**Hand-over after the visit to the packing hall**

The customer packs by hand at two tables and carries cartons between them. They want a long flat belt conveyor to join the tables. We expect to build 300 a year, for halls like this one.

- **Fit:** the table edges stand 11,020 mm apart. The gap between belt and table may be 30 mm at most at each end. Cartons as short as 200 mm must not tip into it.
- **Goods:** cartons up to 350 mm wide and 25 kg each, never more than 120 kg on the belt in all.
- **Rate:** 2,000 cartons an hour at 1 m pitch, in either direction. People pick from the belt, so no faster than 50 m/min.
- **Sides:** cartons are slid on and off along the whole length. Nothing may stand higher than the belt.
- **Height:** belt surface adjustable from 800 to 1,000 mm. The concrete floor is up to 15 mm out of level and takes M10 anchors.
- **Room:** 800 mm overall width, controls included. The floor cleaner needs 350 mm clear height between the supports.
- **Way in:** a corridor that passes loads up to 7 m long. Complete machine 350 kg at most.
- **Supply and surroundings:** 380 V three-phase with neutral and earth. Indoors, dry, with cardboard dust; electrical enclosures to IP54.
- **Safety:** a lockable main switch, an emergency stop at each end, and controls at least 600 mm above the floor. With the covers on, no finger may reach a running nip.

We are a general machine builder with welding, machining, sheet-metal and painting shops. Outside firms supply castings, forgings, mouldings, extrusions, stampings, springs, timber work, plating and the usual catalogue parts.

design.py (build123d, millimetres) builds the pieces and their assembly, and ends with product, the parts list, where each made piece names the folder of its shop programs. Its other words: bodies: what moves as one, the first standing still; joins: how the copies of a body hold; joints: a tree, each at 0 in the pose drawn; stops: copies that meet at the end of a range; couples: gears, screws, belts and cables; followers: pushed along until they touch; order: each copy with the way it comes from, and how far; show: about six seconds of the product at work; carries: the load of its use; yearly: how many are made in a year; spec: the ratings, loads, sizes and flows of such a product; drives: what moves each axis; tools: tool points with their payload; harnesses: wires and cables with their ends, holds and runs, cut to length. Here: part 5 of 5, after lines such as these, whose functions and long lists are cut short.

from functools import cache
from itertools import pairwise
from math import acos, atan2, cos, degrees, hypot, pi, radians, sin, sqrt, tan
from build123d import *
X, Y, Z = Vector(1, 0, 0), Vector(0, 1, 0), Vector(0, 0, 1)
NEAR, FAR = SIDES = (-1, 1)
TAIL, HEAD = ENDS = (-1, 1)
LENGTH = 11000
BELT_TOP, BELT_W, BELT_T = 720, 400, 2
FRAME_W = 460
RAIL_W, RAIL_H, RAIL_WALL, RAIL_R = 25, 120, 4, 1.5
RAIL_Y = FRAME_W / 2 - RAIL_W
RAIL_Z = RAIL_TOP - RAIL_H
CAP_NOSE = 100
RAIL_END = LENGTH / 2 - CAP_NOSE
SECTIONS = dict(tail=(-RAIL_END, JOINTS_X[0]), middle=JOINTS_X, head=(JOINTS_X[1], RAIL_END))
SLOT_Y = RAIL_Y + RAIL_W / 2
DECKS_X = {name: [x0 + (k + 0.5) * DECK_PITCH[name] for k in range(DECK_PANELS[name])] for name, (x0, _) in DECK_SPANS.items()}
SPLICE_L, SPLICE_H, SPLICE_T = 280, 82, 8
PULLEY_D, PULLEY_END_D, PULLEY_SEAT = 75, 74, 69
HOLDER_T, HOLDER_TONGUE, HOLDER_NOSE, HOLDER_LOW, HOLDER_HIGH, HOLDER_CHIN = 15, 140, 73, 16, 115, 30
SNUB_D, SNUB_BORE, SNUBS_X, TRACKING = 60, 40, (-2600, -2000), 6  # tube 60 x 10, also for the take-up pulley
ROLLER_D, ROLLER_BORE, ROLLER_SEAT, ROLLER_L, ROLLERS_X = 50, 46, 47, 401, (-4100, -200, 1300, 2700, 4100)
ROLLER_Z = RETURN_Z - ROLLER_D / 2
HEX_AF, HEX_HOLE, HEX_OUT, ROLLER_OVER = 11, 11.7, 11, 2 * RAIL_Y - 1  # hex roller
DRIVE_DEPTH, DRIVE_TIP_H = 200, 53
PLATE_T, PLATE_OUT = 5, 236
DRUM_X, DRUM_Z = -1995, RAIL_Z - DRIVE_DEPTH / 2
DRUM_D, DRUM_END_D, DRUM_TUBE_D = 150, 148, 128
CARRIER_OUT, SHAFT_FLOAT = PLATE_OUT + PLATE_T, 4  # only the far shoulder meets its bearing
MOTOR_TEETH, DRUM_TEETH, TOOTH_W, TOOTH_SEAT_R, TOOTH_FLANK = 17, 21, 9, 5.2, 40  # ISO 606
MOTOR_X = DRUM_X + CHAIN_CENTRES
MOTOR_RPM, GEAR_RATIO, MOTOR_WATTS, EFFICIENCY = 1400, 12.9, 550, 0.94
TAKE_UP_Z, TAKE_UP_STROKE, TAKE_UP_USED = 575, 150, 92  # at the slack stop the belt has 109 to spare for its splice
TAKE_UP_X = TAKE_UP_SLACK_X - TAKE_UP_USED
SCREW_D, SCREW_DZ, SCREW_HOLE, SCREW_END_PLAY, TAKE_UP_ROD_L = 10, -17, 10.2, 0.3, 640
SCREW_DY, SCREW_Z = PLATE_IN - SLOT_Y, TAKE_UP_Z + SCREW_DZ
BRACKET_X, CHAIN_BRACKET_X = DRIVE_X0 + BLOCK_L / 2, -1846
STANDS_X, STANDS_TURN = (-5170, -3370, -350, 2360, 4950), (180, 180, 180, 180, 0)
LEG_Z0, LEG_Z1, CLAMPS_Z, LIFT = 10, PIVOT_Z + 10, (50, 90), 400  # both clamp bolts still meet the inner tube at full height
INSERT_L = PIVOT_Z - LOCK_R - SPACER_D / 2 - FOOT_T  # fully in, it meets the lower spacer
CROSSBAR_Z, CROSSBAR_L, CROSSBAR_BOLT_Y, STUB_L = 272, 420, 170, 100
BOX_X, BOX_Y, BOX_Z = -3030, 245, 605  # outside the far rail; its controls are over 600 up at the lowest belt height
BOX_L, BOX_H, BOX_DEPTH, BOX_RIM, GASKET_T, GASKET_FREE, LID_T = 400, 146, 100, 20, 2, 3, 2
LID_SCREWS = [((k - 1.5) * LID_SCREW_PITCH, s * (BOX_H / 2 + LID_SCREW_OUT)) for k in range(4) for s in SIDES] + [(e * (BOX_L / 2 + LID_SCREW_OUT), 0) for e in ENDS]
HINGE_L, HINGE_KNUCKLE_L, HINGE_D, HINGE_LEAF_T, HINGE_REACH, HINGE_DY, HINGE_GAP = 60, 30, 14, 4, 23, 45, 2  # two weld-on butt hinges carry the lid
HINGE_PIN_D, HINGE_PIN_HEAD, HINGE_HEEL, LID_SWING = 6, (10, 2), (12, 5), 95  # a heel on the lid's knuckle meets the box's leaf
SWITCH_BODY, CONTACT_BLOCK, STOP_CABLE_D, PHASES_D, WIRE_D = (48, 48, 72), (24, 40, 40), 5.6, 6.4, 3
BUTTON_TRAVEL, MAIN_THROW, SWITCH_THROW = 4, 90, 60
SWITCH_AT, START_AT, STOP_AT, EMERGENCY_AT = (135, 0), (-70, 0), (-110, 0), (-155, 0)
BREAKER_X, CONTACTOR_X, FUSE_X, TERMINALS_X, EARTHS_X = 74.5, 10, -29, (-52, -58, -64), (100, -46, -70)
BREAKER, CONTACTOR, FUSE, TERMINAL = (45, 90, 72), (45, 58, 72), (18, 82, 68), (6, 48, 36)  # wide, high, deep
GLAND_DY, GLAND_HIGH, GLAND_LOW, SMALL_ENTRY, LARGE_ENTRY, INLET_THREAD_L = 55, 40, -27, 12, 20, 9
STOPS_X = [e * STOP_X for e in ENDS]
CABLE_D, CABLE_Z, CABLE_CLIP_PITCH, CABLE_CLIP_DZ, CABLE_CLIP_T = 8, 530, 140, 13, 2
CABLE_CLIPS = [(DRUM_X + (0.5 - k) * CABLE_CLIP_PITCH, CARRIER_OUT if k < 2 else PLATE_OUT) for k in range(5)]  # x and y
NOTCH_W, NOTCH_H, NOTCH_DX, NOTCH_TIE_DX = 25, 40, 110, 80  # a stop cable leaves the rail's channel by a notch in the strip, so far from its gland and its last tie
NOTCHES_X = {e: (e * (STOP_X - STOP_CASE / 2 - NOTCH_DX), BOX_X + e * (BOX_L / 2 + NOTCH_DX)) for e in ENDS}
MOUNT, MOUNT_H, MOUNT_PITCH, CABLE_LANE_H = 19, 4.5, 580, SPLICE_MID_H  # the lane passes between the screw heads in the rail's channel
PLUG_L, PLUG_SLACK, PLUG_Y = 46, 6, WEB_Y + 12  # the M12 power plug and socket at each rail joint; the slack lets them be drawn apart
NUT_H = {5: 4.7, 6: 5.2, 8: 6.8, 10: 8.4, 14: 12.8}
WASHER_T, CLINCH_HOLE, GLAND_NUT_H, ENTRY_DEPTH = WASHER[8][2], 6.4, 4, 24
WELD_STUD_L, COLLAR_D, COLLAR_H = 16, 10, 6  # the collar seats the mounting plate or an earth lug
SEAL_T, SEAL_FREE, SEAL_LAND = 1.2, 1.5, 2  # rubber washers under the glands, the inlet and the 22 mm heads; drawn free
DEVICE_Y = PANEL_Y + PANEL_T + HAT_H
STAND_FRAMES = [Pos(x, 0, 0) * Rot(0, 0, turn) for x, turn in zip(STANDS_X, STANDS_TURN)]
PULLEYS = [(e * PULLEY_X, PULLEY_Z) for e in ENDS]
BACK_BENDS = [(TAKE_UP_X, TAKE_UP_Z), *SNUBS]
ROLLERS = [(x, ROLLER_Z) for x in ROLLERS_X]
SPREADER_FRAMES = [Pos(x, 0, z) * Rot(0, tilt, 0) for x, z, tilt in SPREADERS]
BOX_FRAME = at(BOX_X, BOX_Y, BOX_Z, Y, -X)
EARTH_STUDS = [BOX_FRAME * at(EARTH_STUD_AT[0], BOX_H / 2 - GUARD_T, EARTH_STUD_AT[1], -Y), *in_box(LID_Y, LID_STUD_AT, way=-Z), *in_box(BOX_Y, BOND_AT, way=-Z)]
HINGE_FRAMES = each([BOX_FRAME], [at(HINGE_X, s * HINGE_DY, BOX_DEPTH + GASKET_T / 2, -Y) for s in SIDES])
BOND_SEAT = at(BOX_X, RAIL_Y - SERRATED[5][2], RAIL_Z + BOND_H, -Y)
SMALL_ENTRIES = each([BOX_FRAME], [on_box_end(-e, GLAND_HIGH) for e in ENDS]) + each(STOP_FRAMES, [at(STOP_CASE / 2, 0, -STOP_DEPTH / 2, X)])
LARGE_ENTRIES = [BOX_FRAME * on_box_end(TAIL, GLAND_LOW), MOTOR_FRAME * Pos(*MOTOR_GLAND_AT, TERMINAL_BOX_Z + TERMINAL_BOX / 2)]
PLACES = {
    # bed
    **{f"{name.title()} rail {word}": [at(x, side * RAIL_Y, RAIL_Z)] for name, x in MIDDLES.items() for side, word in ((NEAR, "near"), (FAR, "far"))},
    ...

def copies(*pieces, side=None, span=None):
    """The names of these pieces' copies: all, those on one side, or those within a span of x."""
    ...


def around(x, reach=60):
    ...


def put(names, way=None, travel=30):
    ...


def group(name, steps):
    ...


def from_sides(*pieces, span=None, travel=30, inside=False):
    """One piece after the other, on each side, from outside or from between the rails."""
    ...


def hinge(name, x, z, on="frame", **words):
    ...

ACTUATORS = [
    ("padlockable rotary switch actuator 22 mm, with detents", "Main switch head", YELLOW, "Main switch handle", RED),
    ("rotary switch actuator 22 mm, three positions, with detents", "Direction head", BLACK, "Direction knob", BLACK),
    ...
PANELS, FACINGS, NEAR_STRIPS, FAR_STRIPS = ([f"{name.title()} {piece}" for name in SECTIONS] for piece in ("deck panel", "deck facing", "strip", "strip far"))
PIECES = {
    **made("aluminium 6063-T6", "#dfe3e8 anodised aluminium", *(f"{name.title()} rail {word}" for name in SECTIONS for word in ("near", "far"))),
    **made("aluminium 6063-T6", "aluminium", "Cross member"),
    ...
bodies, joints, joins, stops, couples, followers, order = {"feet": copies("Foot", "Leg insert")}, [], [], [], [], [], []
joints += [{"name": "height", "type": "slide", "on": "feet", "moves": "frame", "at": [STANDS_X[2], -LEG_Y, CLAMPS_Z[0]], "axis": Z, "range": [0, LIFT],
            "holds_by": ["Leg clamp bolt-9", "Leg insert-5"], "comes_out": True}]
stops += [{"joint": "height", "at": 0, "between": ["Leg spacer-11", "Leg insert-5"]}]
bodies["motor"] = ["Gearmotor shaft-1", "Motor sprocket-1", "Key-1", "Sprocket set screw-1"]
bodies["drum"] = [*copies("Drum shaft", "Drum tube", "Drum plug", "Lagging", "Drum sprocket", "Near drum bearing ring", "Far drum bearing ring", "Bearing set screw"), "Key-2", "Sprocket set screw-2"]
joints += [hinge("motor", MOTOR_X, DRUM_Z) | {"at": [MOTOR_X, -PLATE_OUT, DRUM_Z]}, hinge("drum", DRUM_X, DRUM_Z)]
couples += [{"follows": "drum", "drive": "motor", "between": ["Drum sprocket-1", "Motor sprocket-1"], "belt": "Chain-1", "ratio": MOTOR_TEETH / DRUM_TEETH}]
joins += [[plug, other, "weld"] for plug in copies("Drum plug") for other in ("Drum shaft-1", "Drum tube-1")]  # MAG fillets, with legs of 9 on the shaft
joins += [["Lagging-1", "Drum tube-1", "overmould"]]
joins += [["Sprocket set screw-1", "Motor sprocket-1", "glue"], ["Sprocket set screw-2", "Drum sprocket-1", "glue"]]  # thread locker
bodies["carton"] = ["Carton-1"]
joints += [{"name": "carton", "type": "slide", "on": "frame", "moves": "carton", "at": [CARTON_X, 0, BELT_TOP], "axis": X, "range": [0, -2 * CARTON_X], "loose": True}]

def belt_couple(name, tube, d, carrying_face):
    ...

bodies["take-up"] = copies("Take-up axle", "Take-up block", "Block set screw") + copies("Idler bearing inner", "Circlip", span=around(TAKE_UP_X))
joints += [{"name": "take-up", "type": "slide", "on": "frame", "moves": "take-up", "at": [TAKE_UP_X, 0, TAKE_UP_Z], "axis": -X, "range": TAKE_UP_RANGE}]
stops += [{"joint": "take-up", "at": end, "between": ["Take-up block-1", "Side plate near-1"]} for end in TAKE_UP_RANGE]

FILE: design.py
for k, s in enumerate(SIDES, 1):
    name = f"take-up screw {k}"
    bodies[name] = copies("Take-up screw", "Take-up washer", "Take-up head nut", "Take-up jam nut", "Take-up lock nut", side=s)
    joints += [{"name": name, "type": "hinge", "on": "frame", "moves": name, "at": [BRACKET_X, s * SLOT_Y, SCREW_Z], "axis": X,
                "holds_by": [f"Take-up clamp screw-{k}", f"Take-up screw-{k}"]}]
    couples += [{"follows": name, "drive": "take-up", "ratio": 360 / 1.5, "between": [f"Take-up screw-{k}", f"Take-up block-{k}"]}]
    order += [group(name, [
        put(f"Take-up screw-{k}"),
        put(f"Take-up lock nut-{k}", X, TAKE_UP_ROD_L),
        *(put(f"{piece}-{k}", -X, 70) for piece in ("Screw bracket", "Take-up washer", "Take-up head nut", "Take-up jam nut")),
        put(f"Take-up clamp screw-{k}", -Z),
    ])]

# ---------------------------------------------------------------- pulleys and snub rollers
# Its V-guide keeps the belt on the pulleys' faces and 3 or more from the rails. It is tracked so that the guide runs free in its grooves.
# That takes a hexagon key, and no cover comes off. Through each end cap's nose, a screw draws that end of the axle up to 5 each way against the belt's pull.
# The finger guard's screws are slackened for that, and it is moved as far as the pulley, with the belt stopped.
# Through the far strip's windows, a screw pushes or pulls each snub axle up to 6, and its lock screw then clamps it to the web; no joints
for name, (x, z) in zip(("tail pulley", "head pulley", "take-up pulley", "snub roller 1", "snub roller 2"), PULLEYS + BACK_BENDS):
    here = around(x)
    (tube,), (axle,) = copies("Pulley tube", "Snub tube", span=here), copies("End axle", "Take-up axle", "Snub axle", span=here)
    hubs, inners, outers = copies("Pulley hub", span=here), copies("Idler bearing inner", span=here), copies("Idler bearing outer", span=here)
    bodies[name] = [tube, *hubs, *outers]
    joints += [hinge(name, x, z, "take-up" if x == TAKE_UP_X else "frame")]
    couples += [belt_couple(name, tube, PULLEY_D if hubs else SNUB_D, (x, z) in BACK_BENDS)]
    joins += [[hub, tube, "press"] for hub in hubs] + [[outer, housing, "press"] for outer, housing in zip(outers, hubs or [tube, tube])]
    joins += [[clip, axle, "snap"] for clip in copies("Circlip", span=here)]
    order += [group(name, [
        put(tube),
        *(put(hub, Y * s) for hub, s in zip(hubs, SIDES)),
        put(axle, Y, 450),
        *(put([inner, outer], Y * s, 45) for inner, outer, s in zip(inners, outers, SIDES)),
        *from_sides("Circlip", span=here),
    ])]

# ---------------------------------------------------------------- return rollers
# Each cup is pressed in until its bead snaps behind the tube's step; only the press is listed
# A roller comes out of the rails when one end of its axle is pushed in and lowered, and then the other; no joint
for k, (x, z) in enumerate(ROLLERS, 1):
    name, here, tube = f"return roller {k}", around(x), f"Return tube-{k}"
    bodies[name] = [tube, *copies("Bearing cup", "Roller bearing outer", span=here)]
    joints += [hinge(name, x, z)]
    couples += [belt_couple(name, tube, ROLLER_D, True)]
    for n, s in zip((2 * k - 1, 2 * k), SIDES):
        joins += [[f"Bearing cup-{n}", tube, "press"], [f"Roller bearing outer-{n}", f"Bearing cup-{n}", "press"]]
        order += [group(f"cup {n}", [put(f"Bearing cup-{n}"), put([f"Roller bearing inner-{n}", f"Roller bearing outer-{n}"], Y * -s)])]
    order += [group(name, [
        put(f"Return axle-{k}"),
        put(copies("Axle clip", span=here), -X),
        *from_sides("Axle spring", span=here, travel=60),
        put(f"@cup {2 * k - 1}", -Y, 40),
        put(tube, Y, 430),
        put(f"@cup {2 * k}", Y, 40),
    ])]

# ---------------------------------------------------------------- bed
# Each section travels whole, with its deck, strips and length of stop cable; splice plates, plugs and covers join them, and the belt is spliced on site.
for name, span in SECTIONS.items():
    panels = copies(*PANELS, span=span)
    for panel, x in zip(panels, DECKS_X[name]):
        facings = copies(*FACINGS, span=around(x))
        joins += [[facing, panel, "glue"] for facing in facings]
        order += [group(panel.lower(), [put(panel), put(facings, Z)])]
    for s, word in zip(SIDES, ("near", "far")):
        profile, nuts = f"{name.title()} rail {word}-1", copies("Deck nut", side=s, span=span)
        joins += [[nut, profile, "press"] for nut in nuts]
        order += [group(f"{name} rail {word}", [put(profile), put(nuts, -Z, 15)])]
    order += [group(f"{name} section", [
        put(f"@{name} rail far"),
        put(copies("Cross member", span=span), -Y),
        *(put(f"@return roller {k}", -Y) for k, x in enumerate(ROLLERS_X, 1) if span[0] < x < span[1]),
        put(f"@{name} rail near", -Y),
        *from_sides("Cross member washer", "Cross member screw", span=span),
        put(copies("Slot nut", span=span), -X, span[1] - span[0]),
        *(put(f"@{panel.lower()}", Z) for panel in panels),
        put(copies("Deck screw", span=span), Z),
    ])]
order += [put("@tail section"), put("@middle section", X), put("@head section", X)]
order += [*from_sides("Splice plate"), *from_sides("Splice washer", "Splice bolt", inside=True)]
for k, e in enumerate(ENDS, 1):
    order += [
        group(f"tracker {k}", [put(f"Tracking screw-{k}"), *(put(f"Tracking {piece}-{k}", X * -e, 55) for piece in ("block", "nut", "anchor"))]),
        {"put": [f"@tracker {k}"], "path": [[0, 0, 6], [0, 40, 0]]},
    ]
order += [put(copies("Tracking anchor screw"), -Y), put("@snub roller 1", -Z, 70), put("@snub roller 2", -Z, 70)]
order += [*(put(copies(piece), -Y) for piece in ("Snub bush", "Snub washer", "Snub screw")), put(copies("Snub lock screw"), Y, 40)]

# ---------------------------------------------------------------- drive
SET_SCREW_STEPS = [put(name, Plane(place).z_dir, 10) for name, place in zip(copies("Bearing set screw"), PLACES["Bearing set screw"])]
order += [
    group("far bearing", [
        put("Bearing carrier-1"),
        put(copies("Far drum bearing", "Far drum bearing ring"), -Y),
        *SET_SCREW_STEPS[2:],  # they are tightened on the shaft, with a long key beside the drum's end
        put(copies("Bearing bolt", side=FAR), Y, 40),
        put(copies("Bearing nut", side=FAR), -Y),
    ]),
    group("drum", [
        put("Drum tube-1"),
        *from_sides("Drum plug", travel=40),
        put("Drum shaft-1", -Y, 450),
        {"put": ["Lagging-1"], "in_place": "poured"},
        put("@far bearing", Y, 40),
    ]),
    group("take-up", [put("@take-up pulley"), *from_sides("Take-up block"), *(put(copies("Block set screw", side=s), X * s, 15) for s in SIDES)]),
    group("chain tensioner", [put("Chain tension screw-1"), *(put(name, X, 90) for name in ("Chain tension nut-1", "Jacking block-1"))]),
    group("drive", [
        put("Side plate far-1"),
        put(copies("Spreader"), -Y),
        put("@take-up", -Y),
        put("Side plate near-1", -Y, 110),
        *from_sides("Spreader screw"),
        put(copies("Near drum bearing", "Near drum bearing ring"), -Y, 80),
        put(copies("Bearing bolt", side=NEAR), -Y, 40),
        put(copies("Bearing nut", side=NEAR), Y),
        put("@drum", Y, 560),
        put(copies("Carrier screw"), Y),
        *SET_SCREW_STEPS[:2],
        put("@chain tensioner", -Y),
        put(copies("Bracket screw", span=around(CHAIN_BRACKET_X)), Y),
        put("Motor plate-1", -Y),
        put(copies("Motor plate washer"), -Y),
        put(copies("Motor plate bolt"), -Y),
        put(copies("Motor plate nut"), Y, 20),
        put(["Gearmotor-1", "Gearmotor shaft-1"], Y, 60),
        put(copies("Motor screw"), -Y),
        put("Key-1", X, 10),
        put("Key-2", -X, 10),
        put(["Motor sprocket-1", "Drum sprocket-1"], -Y, 40),
        put("Sprocket set screw-1", X, 15),
        put("Sprocket set screw-2", -X, 15),
        {"put": ["Chain-1"], "in_place": "opened"},
        put(copies("Guard post"), -Y),
        put(copies("Guard post screw"), Y, 100),
    ]),
    put("@drive", -Z, 100),
    *(put(copies(piece), -Z, DRIVE_DEPTH + 20) for piece in ("Drive washer", "Drive bolt")),
    *(put(f"@take-up screw {k}", -X, TAKE_UP_ROD_L) for k in (1, 2)),
    *from_sides("Bracket screw", span=around(BRACKET_X)),
]

# ---------------------------------------------------------------- stands
# The crossbar slides on its stubs to suit the bed's width, and is clamped; no joint
# Feet, legs and crossbars, like the drum and the starter box, are painted straight after welding; the order has no such step
for k, (x, frame) in enumerate(zip(STANDS_X, STAND_FRAMES), 1):
    name, here, front, legs = f"stand {k}", around(x), Plane(frame).x_dir, (2 * k - 1, 2 * k)
    for n, s in zip(legs, SIDES):
        # MAG fillets on the tubes, projection welds on the nuts
        joins += [[f"Foot-{n}", f"Leg insert-{n}", "weld"], [f"Crossbar stub-{n}", f"Leg-{n}", "weld"]]
        nuts = copies("Leg weld nut")[2 * n - 2 : 2 * n]
        joins += [*([nut, f"Leg-{n}", "weld"] for nut in nuts), [f"Crossbar weld nut-{n}", f"Crossbar-{k}", "weld"]]
        order += [
            group(f"foot {n}", [put(f"Foot-{n}"), put(f"Leg insert-{n}", Z)]),
            group(f"leg {n}", [put(f"Leg-{n}"), put(nuts, front), put(f"Crossbar stub-{n}", Y * -s)]),
        ]
    order += [
        group(name, [
            put(f"Crossbar-{k}"),
            put(copies("Crossbar weld nut", span=here), Z),
            *(put(f"@leg {n}", Y * s, STUB_L) for n, s in zip(legs, SIDES)),
            put(copies("Crossbar clamp bolt", span=here), Z),
            put(copies("Leg spacer", span=here)[2:], Z, 80),
            put(copies("Leg spacer", span=here)[:2], Z),
            *from_sides("Head plate", "Pivot washer", "Pivot bolt", span=here, travel=60),
            *from_sides("Pivot nut", span=here, inside=True),
            *(put(f"@foot {n}", -Z, INSERT_L) for n in legs),
            put(copies("Leg clamp bolt", span=here), front),
        ]),
        put(f"@{name}", -Z),
    ]
order += [put(copies("Stand washer"), -Z), put(copies("Stand bolt"), -Z)]

# ---------------------------------------------------------------- ends, belt and guards
for name, e in (("tail", TAIL), ("head", HEAD)):
    here = around(e * RAIL_END, 150)
    order += [
        group(f"{name} end", [
            put(f"@{name} pulley"),
            *from_sides("Pulley holder", span=here),
            *(put(copies(piece, span=here), X * e, 50) for piece in ("Squaring washer", "Squaring screw")),
        ]),
        put(f"@{name} end", X * e, HOLDER_TONGUE + 10),
    ]
order += from_sides("Holder washer", "Holder bolt", inside=True)
order += [put(copies(piece), Z) for piece in ("Nip bar", "Nip bar washer", "Nip bar screw")]
order += [{"put": ["Belt-1"], "in_place": "threaded"}]  # as an open length with the take-up slack, then hot-spliced on the deck
order += [put(copies(piece, span=around(e * RAIL_END)), X * e, CAP_NOSE) for piece in ("Finger guard", "Cap cheek") for e in ENDS]
order += from_sides("Finger guard screw", inside=True)
order += [put(copies("Roller guard"), -Z, 60), *from_sides("Roller guard screw", inside=True)]
order += [put("Bottom guard-1", -Z, 260)]
order += [put(copies("Bottom guard screw")[2 * k : 2 * k + 2], -Plane(frame).z_dir, 20) for k, frame in enumerate(SPREADER_FRAMES)]
order += [put("Chain guard-1", -Y, 90), put(copies("Chain guard screw"), -Y)]

# ---------------------------------------------------------------- starter box and emergency stops
RAIL_DEVICES = copies("Contactor", "Control breaker", "Earth terminal", "Terminal", "End bracket")
joins += [[device, "Top-hat rail-1", "snap"] for device in (*RAIL_DEVICES, "Motor breaker-1", "Direction switch-1")]  # earth terminals and end brackets are also screwed tight
joins += [["Box rim-1", "Starter box-1", "weld"], *([end, other, "weld"] for end in copies("Box end") for other in ("Starter box-1", "Box rim-1"))]  # TIG, from outside
joins += [[name, "Starter box-1", "weld"] for name in (*copies("Box hanger", "Box stud"), "Earth stud-1", "Earth stud-3", "Loom stud-1")]  # the studs by short-cycle arc
# Pressing makes the sheet flow into each clinch nut's undercut
joins += [[nut, "Box rim-1", "press"] for nut in copies("Rim clinch nut")] + [[nut, "Mounting plate-1", "press"] for nut in copies("Plate clinch nut")]
joins += [[name, "Box lid-1", "glue"] for name in copies("Lid gasket", "Lid spacer")]
# The hinges are welded on with the bare lid screwed down, so that they bring it back to the same place; the order has no such step
joins += [[name, "Box lid-1", "weld"] for name in ("Earth stud-2", "Loom stud-2", *copies("Lid hinge"))]
joins += [join for k in (1, 2) for join in ([f"Box hinge-{k}", "Box rim-1", "weld"], [f"Hinge pin-{k}", f"Box hinge-{k}", "press"])]
LID_FITTINGS = ["Earth stud-2", "Earth washer-2", "Earth nut-2", "Loom stud-2", "Loom clip-2", "Loom nut-2", "Lid gasket-1"]
bodies["lid"] = copies("Box lid", "Lid hinge", "Lid spacer", "Main switch seal", "Panel seal", "Ring nut", "Contact block", *(head for _, head, *_ in ACTUATORS)) + LID_FITTINGS
# The lid opens once its screws are out and both handles are at 0, so the main switch is its interlock.
LID_SCREWS_OUT = {f"lid screw {k}": 13 * 360 for k in range(1, len(LID_SCREWS) + 1)}
for (name, turned), screw, place in zip(LID_SCREWS_OUT.items(), copies("Lid screw"), PLACES["Lid screw"]):
    bodies[name] = [screw]
    joints += [{"name": name, "type": "screw", "on": "frame", "moves": name, "at": place.position, "axis": Y, "pitch": 0.8, "range": [0, turned], "comes_out": True}]
joints += [{"name": "lid", "type": "hinge", "on": "frame", "moves": "lid", "at": HINGE_FRAMES[0].position, "axis": -Z, "range": [0, LID_SWING], "holds_by": "hand", "after": LID_SCREWS_OUT}]
stops += [{"joint": "lid", "at": 0, "between": ["Lid spacer-3", "Box rim-1"]}, {"joint": "lid", "at": LID_SWING, "between": ["Lid hinge-1", "Box hinge-1"]}]
for name, handle, head, switch, throw in (
    ("main switch", "Main switch handle", "Main switch head", "Motor breaker", [-MAIN_THROW, 0]),
    ("direction", "Direction knob", "Direction head", "Direction switch", [-SWITCH_THROW, SWITCH_THROW]),
):
    rotor = f"{switch} rotor"
    for body, piece, detent, on in ((name, handle, head, "lid"), (rotor.lower(), rotor, switch, "frame")):
        bodies[body] = copies(piece)
        joints += [hinge(body, 0, 0, on, range=throw, holds_by=copies(piece, detent)) | {"at": PLACES[piece][0].position}]
    followers += [{"joint": rotor.lower(), "between": copies(rotor, handle), "pushed": True}]
BUTTONS = [(name, f"{name.capitalize()} button", 1, "lid") for name in ("start", "stop", "emergency stop")]
BUTTONS += [("tail stop", "Stop station button", 1, "frame"), ("head stop", "Stop station button", 2, "frame")]
for name, piece, k, on in BUTTONS:
    bodies[name] = [f"{piece}-{k}"]
    face = Plane(PLACES[piece][k - 1])
    joints += [{"name": name, "type": "slide", "on": on, "moves": name, "at": face.origin, "axis": -face.z_dir, "range": [0, BUTTON_TRAVEL]}]
order += [
    group("mounting plate", [
        put("Mounting plate-1"),
        put(copies("Plate clinch nut"), -Y),
        put("Top-hat rail-1", Y),
        put(copies("Top-hat screw"), Y),
        *(put(copies(piece, f"{piece} rotor"), Y) for piece in ("Motor breaker", "Direction switch")),
        *(put(device, Y) for device in RAIL_DEVICES),
    ]),
    group("rim", [put("Box rim-1"), put(copies("Rim clinch nut"), -Y)]),
    group("starter box", [
        put("Starter box-1"),
        *(put(end, X * e) for end, e in zip(copies("Box end"), ENDS)),
        put("@rim", Y),
        put(copies("Box hinge"), X),
        put(copies("Box stud"), Y, 110),
        put("Loom stud-1", Z),
        put("Earth stud-1", -Z),
        put("Earth stud-3", -Y),
        put(copies("Box hanger"), -Y, 110),
        put("@mounting plate", Y, 110),
        put(copies("Mounting plate nut"), Y, 110),
        *({"put": [name], "path": [[0, 0, -18], [0, 100, 0]]} for name in ("Earth washer-1", "Earth nut-1")),
        *({"put": [name], "path": [[0, 0, 18], [0, 100, 0]]} for name in ("Box tie mount-1", "Loom clip-1", "Loom nut-1")),
        *(put(name, -Y) for name in ("Earth washer-3", "Earth nut-3")),
        *(put(name, -X) for name in ("Small entry seal-1", "Small gland-1", "Large entry seal-3", "Supply inlet-1")),
        *(put(name, X) for name in ("Small entry seal-2", "Small gland-2", "Large entry seal-1", "Large gland-1")),
        {"put": ["Small gland nut-1", "Inlet nut-1"], "path": [[12, 0, 0], [0, 80, 0]]},
        {"put": ["Small gland nut-2", "Large gland nut-1"], "path": [[-12, 0, 0], [0, 80, 0]]},
    ]),
    put("Frame earth screw-1", Y),
    *({"put": [name], "path": [[0, -20, 0], [0, 0, -60]]} for name in copies("Frame earth washer", "Frame earth nut")),
    put("@starter box", -Z),
]
for k, e in enumerate(ENDS, 1):
    order += [
        group(f"stop station {k}", [
            put([f"Stop station-{k}", f"Stop station button-{k}"]),
            *(put(f"{piece}-{k + 2}", X * -e) for piece in ("Small entry seal", "Small gland")),
            put(f"Stop hanger-{k}", -Z),
            *(put(copies(piece, span=around(STOPS_X[k - 1])), -Z) for piece in ("Stop station washer", "Stop station screw")),
        ]),
        put(f"@stop station {k}", -Z),
    ]
order += [put(copies(piece), -Z) for piece in ("Hanger washer", "Hanger bolt")]
joins += [[f"Box tie mount-{k}", base, "glue"] for base, ks in (("Starter box-1", (1, 4, 5)), ("Mounting plate-1", (2, 3))) for k in ks]
joins += [[mount, f"{name.title()} rail far-1", "glue"] for name, span in SECTIONS.items() for mount in copies("Rail tie mount", span=span)]
order += [put("Large entry seal-2", Y), put("Large gland-2", Y), put(copies("Box tie mount")[1:], Y, BOX_DEPTH)]
order += [put(copies(piece), Y) for piece in ("Rail tie mount", "Cable clip", "Cable clip screw")]
order += [
    group("lid", [
        put("Box lid-1"),
        put(copies("Lid hinge"), Y),
        *(put(name, -Y) for name in LID_FITTINGS),
        put(copies("Lid spacer"), -Y),
        put(copies("Main switch seal", "Panel seal"), Y),
        *(put([f"{head}-1", f"{moving}-1"], Y) for _, head, _, moving, _ in ACTUATORS),
        put(copies("Ring nut", "Contact block"), -Y),
    ]),
    put("@lid", Y, 100),
    *(put(pin, Z * s, HINGE_L) for pin, s in zip(copies("Hinge pin"), SIDES)),
    put(copies("Lid screw"), Y),
]

# ---------------------------------------------------------------- wiring
# Supply: 380 V three-phase with neutral and earth, 1.6 A, at the inlet on the starter box.
# Motor, 0.55 kW: inlet, motor breaker (the lockable main switch), direction switch (it swaps L2 and L3), contactor, cable 4 x 1.5.
# Control, 220 V, 0.05 A: L1, 2 A breaker, tail stop and head stop (each on a cable 2 x 0.75, in the far rail's channel, with a plug pair at each joint, and in conduit outside it),
# emergency stop on the box, stop, start with the holding contact beside it, coil, neutral. L1 is tapped behind both switches,
# so an overload or a change of direction drops the contactor, and the belt stays still until start is pressed.
# Where the circuit branches, two wires share a clamp made for two: the contactor's L1 and coil, and the start button's feed.
# Earth: inlet, earth terminals on the rail, studs in box and lid, motor, and a 4 mm2 lead from the box to the frame,
# where a serrated washer bites through the anodising; more of them carry it over the splices and, by a cross member, to the near rails.
# The earth nuts, loom clips and glands go on loose, and are tightened after wiring; the lid is wired before it is screwed down
def box_point(x, y, depth):
    return (BOX_FRAME * Pos(x, y, depth)).position


def clamp(copy, x, y, depth, pitch=6):
    """Screw terminals in a device's upper (y > 0) or lower face."""
    return {"on": copy, "by": "screw", "at": box_point(x, y, depth), "out": Z if y > 0 else -Z, "row": -X, "pitch": pitch}


def device_clamp(copy, x, size, side, pitch=6, depth=None):
    return clamp(copy, x, side * size[1] / 2, depth or DEVICE_Y - BOX_Y + 0.8 * size[2] - 10, pitch)


def inlet_pins(dy):
    return {"on": "Supply inlet-1", "by": "lead", "at": box_point(BOX_L / 2 + SEAL_T - INLET_THREAD_L, GLAND_LOW + dy, GLAND_DY), "out": X, "row": Y, "pitch": 4}


def earth_ring(k, out):
    stud = EARTH_STUDS[k - 1]
    return {"on": f"Earth stud-{k}", "by": "ring M5", "at": (stud * Pos(0, 0, COLLAR_H)).position, "out": out, "row": Plane(stud).z_dir}


def gland_hold(piece, k):
    place = PLACES[piece][k - 1]
    return {"by": f"{piece}-{k}", "at": (place * Pos(0, 0, 8)).position, "along": Plane(place).z_dir}


def conduit_end(k):
    """It butts against a small gland's nose."""
    place = PLACES["Small gland"][k - 1]
    return {"at": (place * Pos(0, 0, 24)).position, "along": Plane(place).z_dir}


def tie_hold(piece, k, bundle):
    place = PLACES[piece][k - 1]
    return {"tie": f"{piece}-{k}", "at": (place * Pos(0, 0, MOUNT_H + bundle / 2)).position, "along": Plane(place).x_dir}


def clip_hold(piece, k):
    place = PLACES[piece][k - 1]
    return {"by": f"{piece}-{k}", "at": (place * Pos(0, -CABLE_CLIP_DZ, CLIP_DY)).position, "along": X}


UP, DOWN, CLIP_DY = 1, -1, CABLE_D / 2 + 1
SWITCH = {s: clamp("Direction switch-1", SWITCH_AT[0], s * SWITCH_BODY[1] / 2, 60, 12) for s in SIDES}
BREAKER_POLES = {s: device_clamp("Motor breaker-1", BREAKER_X, BREAKER, s, 15) for s in SIDES}
MAIN_POLES = {s: device_clamp("Contactor-1", CONTACTOR_X + 9, CONTACTOR, s, 9) for s in SIDES}
HOLDING = {s: device_clamp("Contactor-1", CONTACTOR_X - 9, CONTACTOR, s) for s in SIDES}
COIL = {s: device_clamp("Contactor-1", CONTACTOR_X - 18, CONTACTOR, s, depth=28) for s in SIDES}
FUSE_POLE = {s: device_clamp("Control breaker-1", FUSE_X, FUSE, s) for s in SIDES}
LOOP = [{s: device_clamp(f"Terminal-{k}", x, TERMINAL, s) for s in SIDES} for k, x in enumerate(TERMINALS_X, 1)]
EARTH = [{s: device_clamp(f"Earth terminal-{k}", x, TERMINAL, s) for s in SIDES} for k, x in enumerate(EARTHS_X, 1)]
START, STOP, EMERGENCY = ({s: clamp(f"Contact block-{k}", x, s * CONTACT_BLOCK[1] / 2, 72) for s in SIDES} for k, (x, _) in enumerate((START_AT, STOP_AT, EMERGENCY_AT), 1))
FRAME_RING = {"on": "Frame earth screw-1", "by": "ring M5", "at": (BOND_SEAT * Pos(0, 0, NUT_H[5])).position, "out": -Z, "row": -Y}
MOTOR_AMPS, COIL_AMPS, PHASE_COLOURS = 1.6, 0.05, ("brown", "black", "grey")
PE = [("PE", "1.5 mm2 green-yellow", 0)]


def phases(stage):
    return [(f"{stage}L{k}", f"1.5 mm2 {colour}", MOTOR_AMPS) for k, colour in enumerate(PHASE_COLOURS, 1)]


def control(net, colour="red"):
    return [(net, f"0.75 mm2 {colour}", COIL_AMPS)]


# name, from, to, wires, free length, and where the fitter leads them
PANEL_LINKS = [
    ("Inlet to main switch", inlet_pins(0), BREAKER_POLES[DOWN], phases(""), 150, [(168, -40, 68), (135, -58, 78), (95, -64, 72)]),
    ("Main switch to direction switch", BREAKER_POLES[UP], SWITCH[UP], phases("1"), 94, [(98, 60, 64), (126, 50, 62)]),
    ("Inlet earth", inlet_pins(-5), EARTH[0][DOWN], PE, 120, [(170, -40, 38), (140, -40, 28), (110, -44, 32)]),
    ("Box earth", EARTH[0][UP], earth_ring(1, X), PE, 56, [(102, 52, 33)]),
    ("Frame earth", earth_ring(3, X), FRAME_RING, [("PE", "4 mm2 green-yellow", 0)], 100, [(6, -32, -32)]),
    ("Stop loop feed", FUSE_POLE[DOWN], LOOP[0][DOWN], control("C1"), 85, [(-30, -56, 42), (-46, -52, 24)]),
    ("Emergency stop to stop", EMERGENCY[DOWN], STOP[DOWN], control("C4"), 70, [(-132, -40, 74)]),
]
harnesses = [
    {"name": name, "after": "Cable clip screw-1", "ends": {"a": a, "b": b},
     "runs": [["a", length, *(box_point(*p) for p in way), "b"]],
     "wires": [[net, f"a.{k}", f"b.{k}", kind, amps] for k, (net, kind, amps) in enumerate(wires, 1)]}
    for name, a, b, wires, length, way in PANEL_LINKS
]
harnesses += [{
    "name": "Direction switch to contactor", "after": "Cable clip screw-1", "ends": {"a": SWITCH[DOWN], "b": MAIN_POLES[UP], "control": FUSE_POLE[UP]},
    "holds": {"tie": tie_hold("Box tie mount", 3, PHASES_D)},
    "runs": [["a", 150, box_point(128, -54, 54), box_point(100, -62, 40), box_point(48, -62, 20), "tie", 145, box_point(38, 0, 30), box_point(39, 35, 50), box_point(32, 54, 60), "b"],
             ["b", 85, box_point(8, 56, 66), box_point(-16, 63, 63), "control"]],
    "wires": [*([net, f"a.{k}", f"b.{k}", kind, amps] for k, (net, kind, amps) in enumerate(phases("2"), 1)), ["2L1", "b.1", "control.1", "1.5 mm2 brown", COIL_AMPS]],
}, {
    "name": "Neutral", "after": "Cable clip screw-1", "ends": {"a": inlet_pins(5), "b": COIL[UP]},
    "holds": {"tie": tie_hold("Box tie mount", 4, WIRE_D)},
    "runs": [["a", 148, box_point(180, -5, 53), box_point(174, 35, 36), box_point(142, 58, 16), "tie", 137, box_point(10, 57, 24), "b"]],
    "wires": [["N", "a.1", "b.1", "1.5 mm2 blue", COIL_AMPS]],
}]

# All the lid's wires cross to it in one wrapped loop, which rises beside the hinges and twists as the lid swings.
harnesses += [{
    "name": "Lid loom", "after": "Cable clip screw-1",
    "ends": {"loop": LOOP[2][DOWN], "holding": HOLDING[DOWN], "held": HOLDING[UP], "coil": COIL[DOWN], "earth": EARTH[2][DOWN],
             "emergency": EMERGENCY[UP], "stop": STOP[UP], "feed": START[UP], "start": START[DOWN], "ring": earth_ring(2, X)},
    "holds": {"box": clip_hold("Loom clip", 1), "lid": clip_hold("Loom clip", 2)},
    "runs": [["loop", 78, "box"], ["earth", 74, "box"], ["holding", 122, box_point(-25, -54, 74), "box"], ["coil", 130, box_point(-25, -52, 45), "box"],
             {"via": ["box", 232, box_point(-160, -58, 82), box_point(-187, -25, 86), box_point(-187, 15, 88), box_point(-160, 44, 91), "lid"], "cover": "spiral"},
             ["lid", 100, box_point(-105, 42, 86), box_point(-128, 44, 76), box_point(-152, 38, 72), "emergency"],
             ["coil", 150, box_point(-13, -46, 38), box_point(-16, -25, 52), box_point(-16, 25, 58), box_point(-8, 46, 62), "held"],
             ["feed", 60, box_point(-90, 38, 68), "stop"],
             ["lid", 82, "feed"], ["lid", 76, "ring"], ["lid", 140, box_point(-92, 28, 90), box_point(-90, -25, 82), box_point(-80, -40, 75), "start"]],
    "wires": [[net, f"{a}.1", f"{b}.1", kind, amps] for a, b, ((net, kind, amps),) in (
        ("loop", "emergency", control("C3")), ("stop", "feed", control("C5")), ("holding", "feed", control("C5")),
        ("coil", "start", control("C6")), ("coil", "held", control("C6")), ("earth", "ring", PE))],
}]

MOTOR_ENTRY = (LARGE_ENTRIES[1] * Pos(0, 0, -ENTRY_DEPTH)).position
MOTOR_CORES = [*zip("UVW", PHASE_COLOURS, [MOTOR_AMPS] * 3), ("PE", "green-yellow", 0)]
harnesses += [{
    "name": "Motor cable", "after": "Cable clip screw-1",
    "ends": {"motor": {"on": "Gearmotor-1", "by": "screw", "at": MOTOR_ENTRY, "out": Y, "row": X, "pitch": 3},
             "strip": {"by": "strip", "at": box_point(-175, GLAND_LOW, GLAND_DY), "along": X, "body": "frame"},
             "poles": MAIN_POLES[DOWN], "earth": EARTH[1][DOWN]},
    "holds": {"entry": gland_hold("Large gland", 2), "gland": gland_hold("Large gland", 1), "tie": tie_hold("Box tie mount", 1, CABLE_D),
              **{f"clip{k}": clip_hold("Cable clip", k) for k in range(1, len(CABLE_CLIPS) + 1)}},
    "runs": [["motor", 31, "entry", 455, [MOTOR_ENTRY.X, 170, MOTOR_ENTRY.Z], [MOTOR_X, CARRIER_OUT + CLIP_DY, CABLE_Z], "clip1"],
             *([f"clip{k}", CABLE_CLIP_PITCH + 1, f"clip{k + 1}"] for k in range(1, len(CABLE_CLIPS))),
             [f"clip{len(CABLE_CLIPS)}", 348, "gland", 34, "strip", 85, "tie"],
             ["tie", 141, box_point(0, -56, 58), "poles"], ["tie", 90, box_point(-55, -54, 44), "earth"]],
    "cables": [{"kind": "4x1.5 cable", "d": CABLE_D, "from": "motor", "to": "strip", "cores": [[net, str(k), str(k), colour, amps] for k, (net, colour, amps) in enumerate(MOTOR_CORES, 1)]}],
    "wires": [[net, f"strip.{k}", "earth.1" if net == "PE" else f"poles.{k}", f"1.5 mm2 {colour}", amps] for k, (net, colour, amps) in enumerate(MOTOR_CORES, 1)],
}]

# its length in each section, from the stop to the box; nets, terminals, and the cores' tie and way in the box
STOP_CABLES = [
    (dict(tail="Tail stop cable"), ("C1", "C2"), (LOOP[0][UP], LOOP[1][UP]), 5,
     [["strip", 120, box_point(120, 54, 48), "panel"], *(["panel", length, box_point(-35, 56, 38), end] for end, length in (("t1", 134), ("t2", 140)))]),
    (dict(head="Head stop lead", middle="Head stop extension", tail="Head stop cable"), ("C2", "C3"), (LOOP[1][DOWN], LOOP[2][UP]), 2,
     [["strip", 105, box_point(-135, 30, 32), "panel"], ["panel", 105, box_point(-85, -50, 24), "t1"], ["strip", 132, box_point(-85, 48, 38), "t2"]]),
]
THROUGH_NOTCH = ((-14, 17), (12, -7))  # along the rail and out from its face, from outside into the channel
CONDUIT = {"dressed": True, "cover": "conduit 7"}


def plug_half(x, side, names):
    """At a rail joint; the half toward the starter box, which may be live, is the socket."""
    (beyond,) = (names[section] for section, (x0, x1) in SECTIONS.items() if x0 < x - side < x1)
    mate = f"{beyond}.{'plug' if side == TAIL else 'socket'}"
    return {"by": "M12 power", "at": [x, PLUG_Y, RAIL_Z + CABLE_LANE_H], "out": X * side, "row": Z, "body": "frame", "mates": mate}


def over_splice(x, side, tie):
    """The free length and the way between a plug half and its nearest tie."""
    return round(abs(tie["at"].X - x)) - PLUG_L + PLUG_SLACK, [x + side * SPLICE_L / 2, PLUG_Y, RAIL_Z + CABLE_LANE_H]


for k, (e, (names, nets, terminals, box_tie, cores)) in enumerate(zip(ENDS, STOP_CABLES), 1):
    (enters, leaves), face, z = NOTCHES_X[e], FRAME_W / 2, RAIL_Z + NOTCH_H
    lane = {f"tie{n}": tie_hold("Rail tie mount", n, STOP_CABLE_D) for n, place in enumerate(PLACES["Rail tie mount"], 1) if e * (place.position.X - BOX_X) > 0}
    for section, name in names.items():
        (x0, x1), channel = SECTIONS[section], {"in": f"{section.title()} rail far-1"}
        holds = {tie: hold for tie, hold in lane.items() if x0 < hold["at"].X < x1}
        first, last = list(holds)[0], list(holds)[-1]
        runs = [{"via": [a, round(abs(holds[a]["at"].X - holds[b]["at"].X)) + 1, b], **channel} for a, b in pairwise(holds)]
        if x0 < STOPS_X[k - 1] < x1:
            ends = {"stop": {"on": f"Stop station-{k}", "by": "screw", "at": (SMALL_ENTRIES[k + 1] * Pos(0, 0, -ENTRY_DEPTH)).position, "out": X * -e, "row": Z, "pitch": 2.5}}
            holds |= {"entry": gland_hold("Small gland", k + 2), "conduit1": conduit_end(k + 2)}
            way = ([enters - e * dx, face + dy, z] for dx, dy in THROUGH_NOTCH)
            runs = [["stop", 31, "entry", 16, "conduit1"], {"via": ["conduit1", 197, *way, first], **CONDUIT}, *runs]
        else:
            ends = {"socket": plug_half(x1, TAIL, names)}
            runs = [{"via": ["socket", *over_splice(x1, TAIL, holds[first]), first], **channel}, *runs]
        if x0 < BOX_X < x1:
            ends |= {"strip": {"by": "strip", "at": box_point(-e * 178, GLAND_HIGH, GLAND_DY), "along": X, "body": "frame"}, "t1": terminals[0], "t2": terminals[1]}
            holds |= {"gland": gland_hold("Small gland", k), "conduit2": conduit_end(k), "panel": tie_hold("Box tie mount", box_tie, STOP_CABLE_D)}
            way = ([leaves + e * dx, face + dy, z] for dx, dy in reversed(THROUGH_NOTCH))
            runs += [{"via": [last, 199, *way, "conduit2"], **CONDUIT}, ["conduit2", 16, "gland", 31, "strip"], *cores]
            wires = [[net, f"strip.{n}", f"t{n}.1", f"0.75 mm2 {PHASE_COLOURS[n - 1]}", COIL_AMPS] for n, net in enumerate(nets, 1)]
        else:
            ends, wires = ends | {"plug": plug_half(x0, HEAD, names)}, []
            runs += [{"via": [last, *over_splice(x0, HEAD, holds[last]), "plug"], **channel}]
        start, end, *_ = ends
        cable = {"kind": "2x0.75 cable", "d": STOP_CABLE_D, "from": start, "to": end, "cores": [[net, str(n), str(n), PHASE_COLOURS[n - 1], COIL_AMPS] for n, net in enumerate(nets, 1)]}
        harnesses += [{"name": name, "after": "Cable clip screw-1", "ends": ends, "holds": holds, "runs": runs, "cables": [cable], "wires": wires}]

# ---------------------------------------------------------------- strips, covers and caps
for k, (s, word) in enumerate(zip(SIDES, ("near", "far")), 1):
    joins += [[*copies(*NEAR_STRIPS, *FAR_STRIPS, side=s, span=span), f"{name.title()} rail {word}-1", "snap"] for name, span in SECTIONS.items()]
    joins += [[f"Joint cover-{n}", f"{name} rail {word}-1", "snap"] for n, end in ((k, "Tail"), (k + 2, "Head")) for name in ("Middle", end)]
joins += [["Strip clip-1", "Middle rail far-1", "snap"]]
order += [put(copies(*NEAR_STRIPS), -Y), put(["Middle strip far-1", "Head strip far-1"], Y)]
order += [{"put": ["Tail strip far-1"], "path": [[0, 7, 0], [0, 0, RAIL_H]]}]  # it is lowered behind the starter box, its notches over the cables
order += [*from_sides("Joint cover"), put("Strip clip-1", Y)]
order += from_sides("End cap right", "End cap left", "End cap screw", travel=40)
order += [put("Carton-1", Z)]

bodies["frame"] = [name for name in copies(*PLACES) if not any(name in names for names in bodies.values())]

OUTPUT_RPM = MOTOR_RPM / GEAR_RATIO
OUTPUT_NM = MOTOR_WATTS * EFFICIENCY / (OUTPUT_RPM * pi / 30)
DRUM_NM = OUTPUT_NM * DRUM_TEETH / MOTOR_TEETH
RATED_KG, UPPER_RUN_KG, DECK_FRICTION = 150, 11, 0.3
BELT_PULL = 10 * (RATED_KG + UPPER_RUN_KG) * DECK_FRICTION
STRAND_N = 960  # the belt at its working stretch
FEED = MOTOR_TEETH / DRUM_TEETH * pi * (DRUM_D + BELT_T) / 360  # mm of belt for a degree at the gear motor
RUN_SECONDS = 4
RUN_TURN = round(6 * OUTPUT_RPM * RUN_SECONDS)

product = {
    "name": "Slider-bed belt conveyor with centre drive",
    "yearly": 300,
    "pieces": PIECES,
    "bodies": bodies,
    "joins": joins,
    "joints": joints,
    "stops": stops,
    "couples": couples,
    "followers": followers,
    "drives": [{"joint": "motor", "by": ["Gearmotor-1", "Gearmotor shaft-1"], "rated": round(OUTPUT_NM), "peak": round(2.1 * OUTPUT_NM), "speed": round(6 * OUTPUT_RPM), "brake": False}],
    "tools": [{"on": "Belt-1", "at": [0, 0, BELT_TOP], "payload_kg": RATED_KG}],
    "carries": [{"on": copies(*PANELS), "newtons": 10 * RATED_KG}],
    "harnesses": harnesses,
    "order": order,
    "show": [
        {"move": {"main switch": -MAIN_THROW}, "seconds": 0.3},
        {"move": {"direction": SWITCH_THROW}, "seconds": 0.2},
        {"move": {"start": BUTTON_TRAVEL}, "seconds": 0.2},
        {"move": {"start": 0}, "seconds": 0.1},
        {"move": {"motor": RUN_TURN, "carton": round(FEED * RUN_TURN)}, "seconds": RUN_SECONDS, "steady": True},
        {"move": {"stop": BUTTON_TRAVEL}, "seconds": 0.1},
        {"move": {"stop": 0}, "seconds": 0.2},
        {"move": {"height": LIFT}, "seconds": 1.5},
    ],
    "spec": {
        "size": [LENGTH, None, BELT_TOP],
        "mates": [
            ["Tail rail near-1", "slot I8"],
            ["Middle rail far-1", "slot I8"],
            ["Return axle-1", "hex roller", [ROLLERS_X[0], -ROLLER_OVER / 2, ROLLER_Z], Y],  # where the axle leaves its bearing
            ["Tail rail near-1", "roller frame", [ROLLERS_X[0], -RAIL_Y, ROLLER_Z], Y],
            ["Side plate near-1", "UCFL 205 frame", [DRUM_X, -PLATE_OUT, DRUM_Z], -Y],
            ["Drum shaft-1", "keyed shaft 25"],
            ["Drum sprocket-1", "keyed hub 25"],
            ["Motor sprocket-1", "keyed hub 25"],
            ["Box lid-1", "22 hole", PLACES["Start head"][0].position, Y],
        ],
        "work": [
            {"drive": "motor", "by": "motor", "out": "drum", "travel": round(360 * MOTOR_TEETH / DRUM_TEETH), "newtons": round(BELT_PULL * (DRUM_D + BELT_T) / 2), "rated": round(1000 * OUTPUT_NM)},
            {"drive": "take-up screw 1", "by": "hand", "out": "take-up", "travel": TAKE_UP_STROKE, "newtons": STRAND_N},  # with a 16 spanner
        ],
        "loads": [{"joint": "drum", "newton_metres": round(DRUM_NM)}],
        "grams": 267000,
        "volts": 380,
        "watts": MOTOR_WATTS,
        "ip": 54,
    },
}
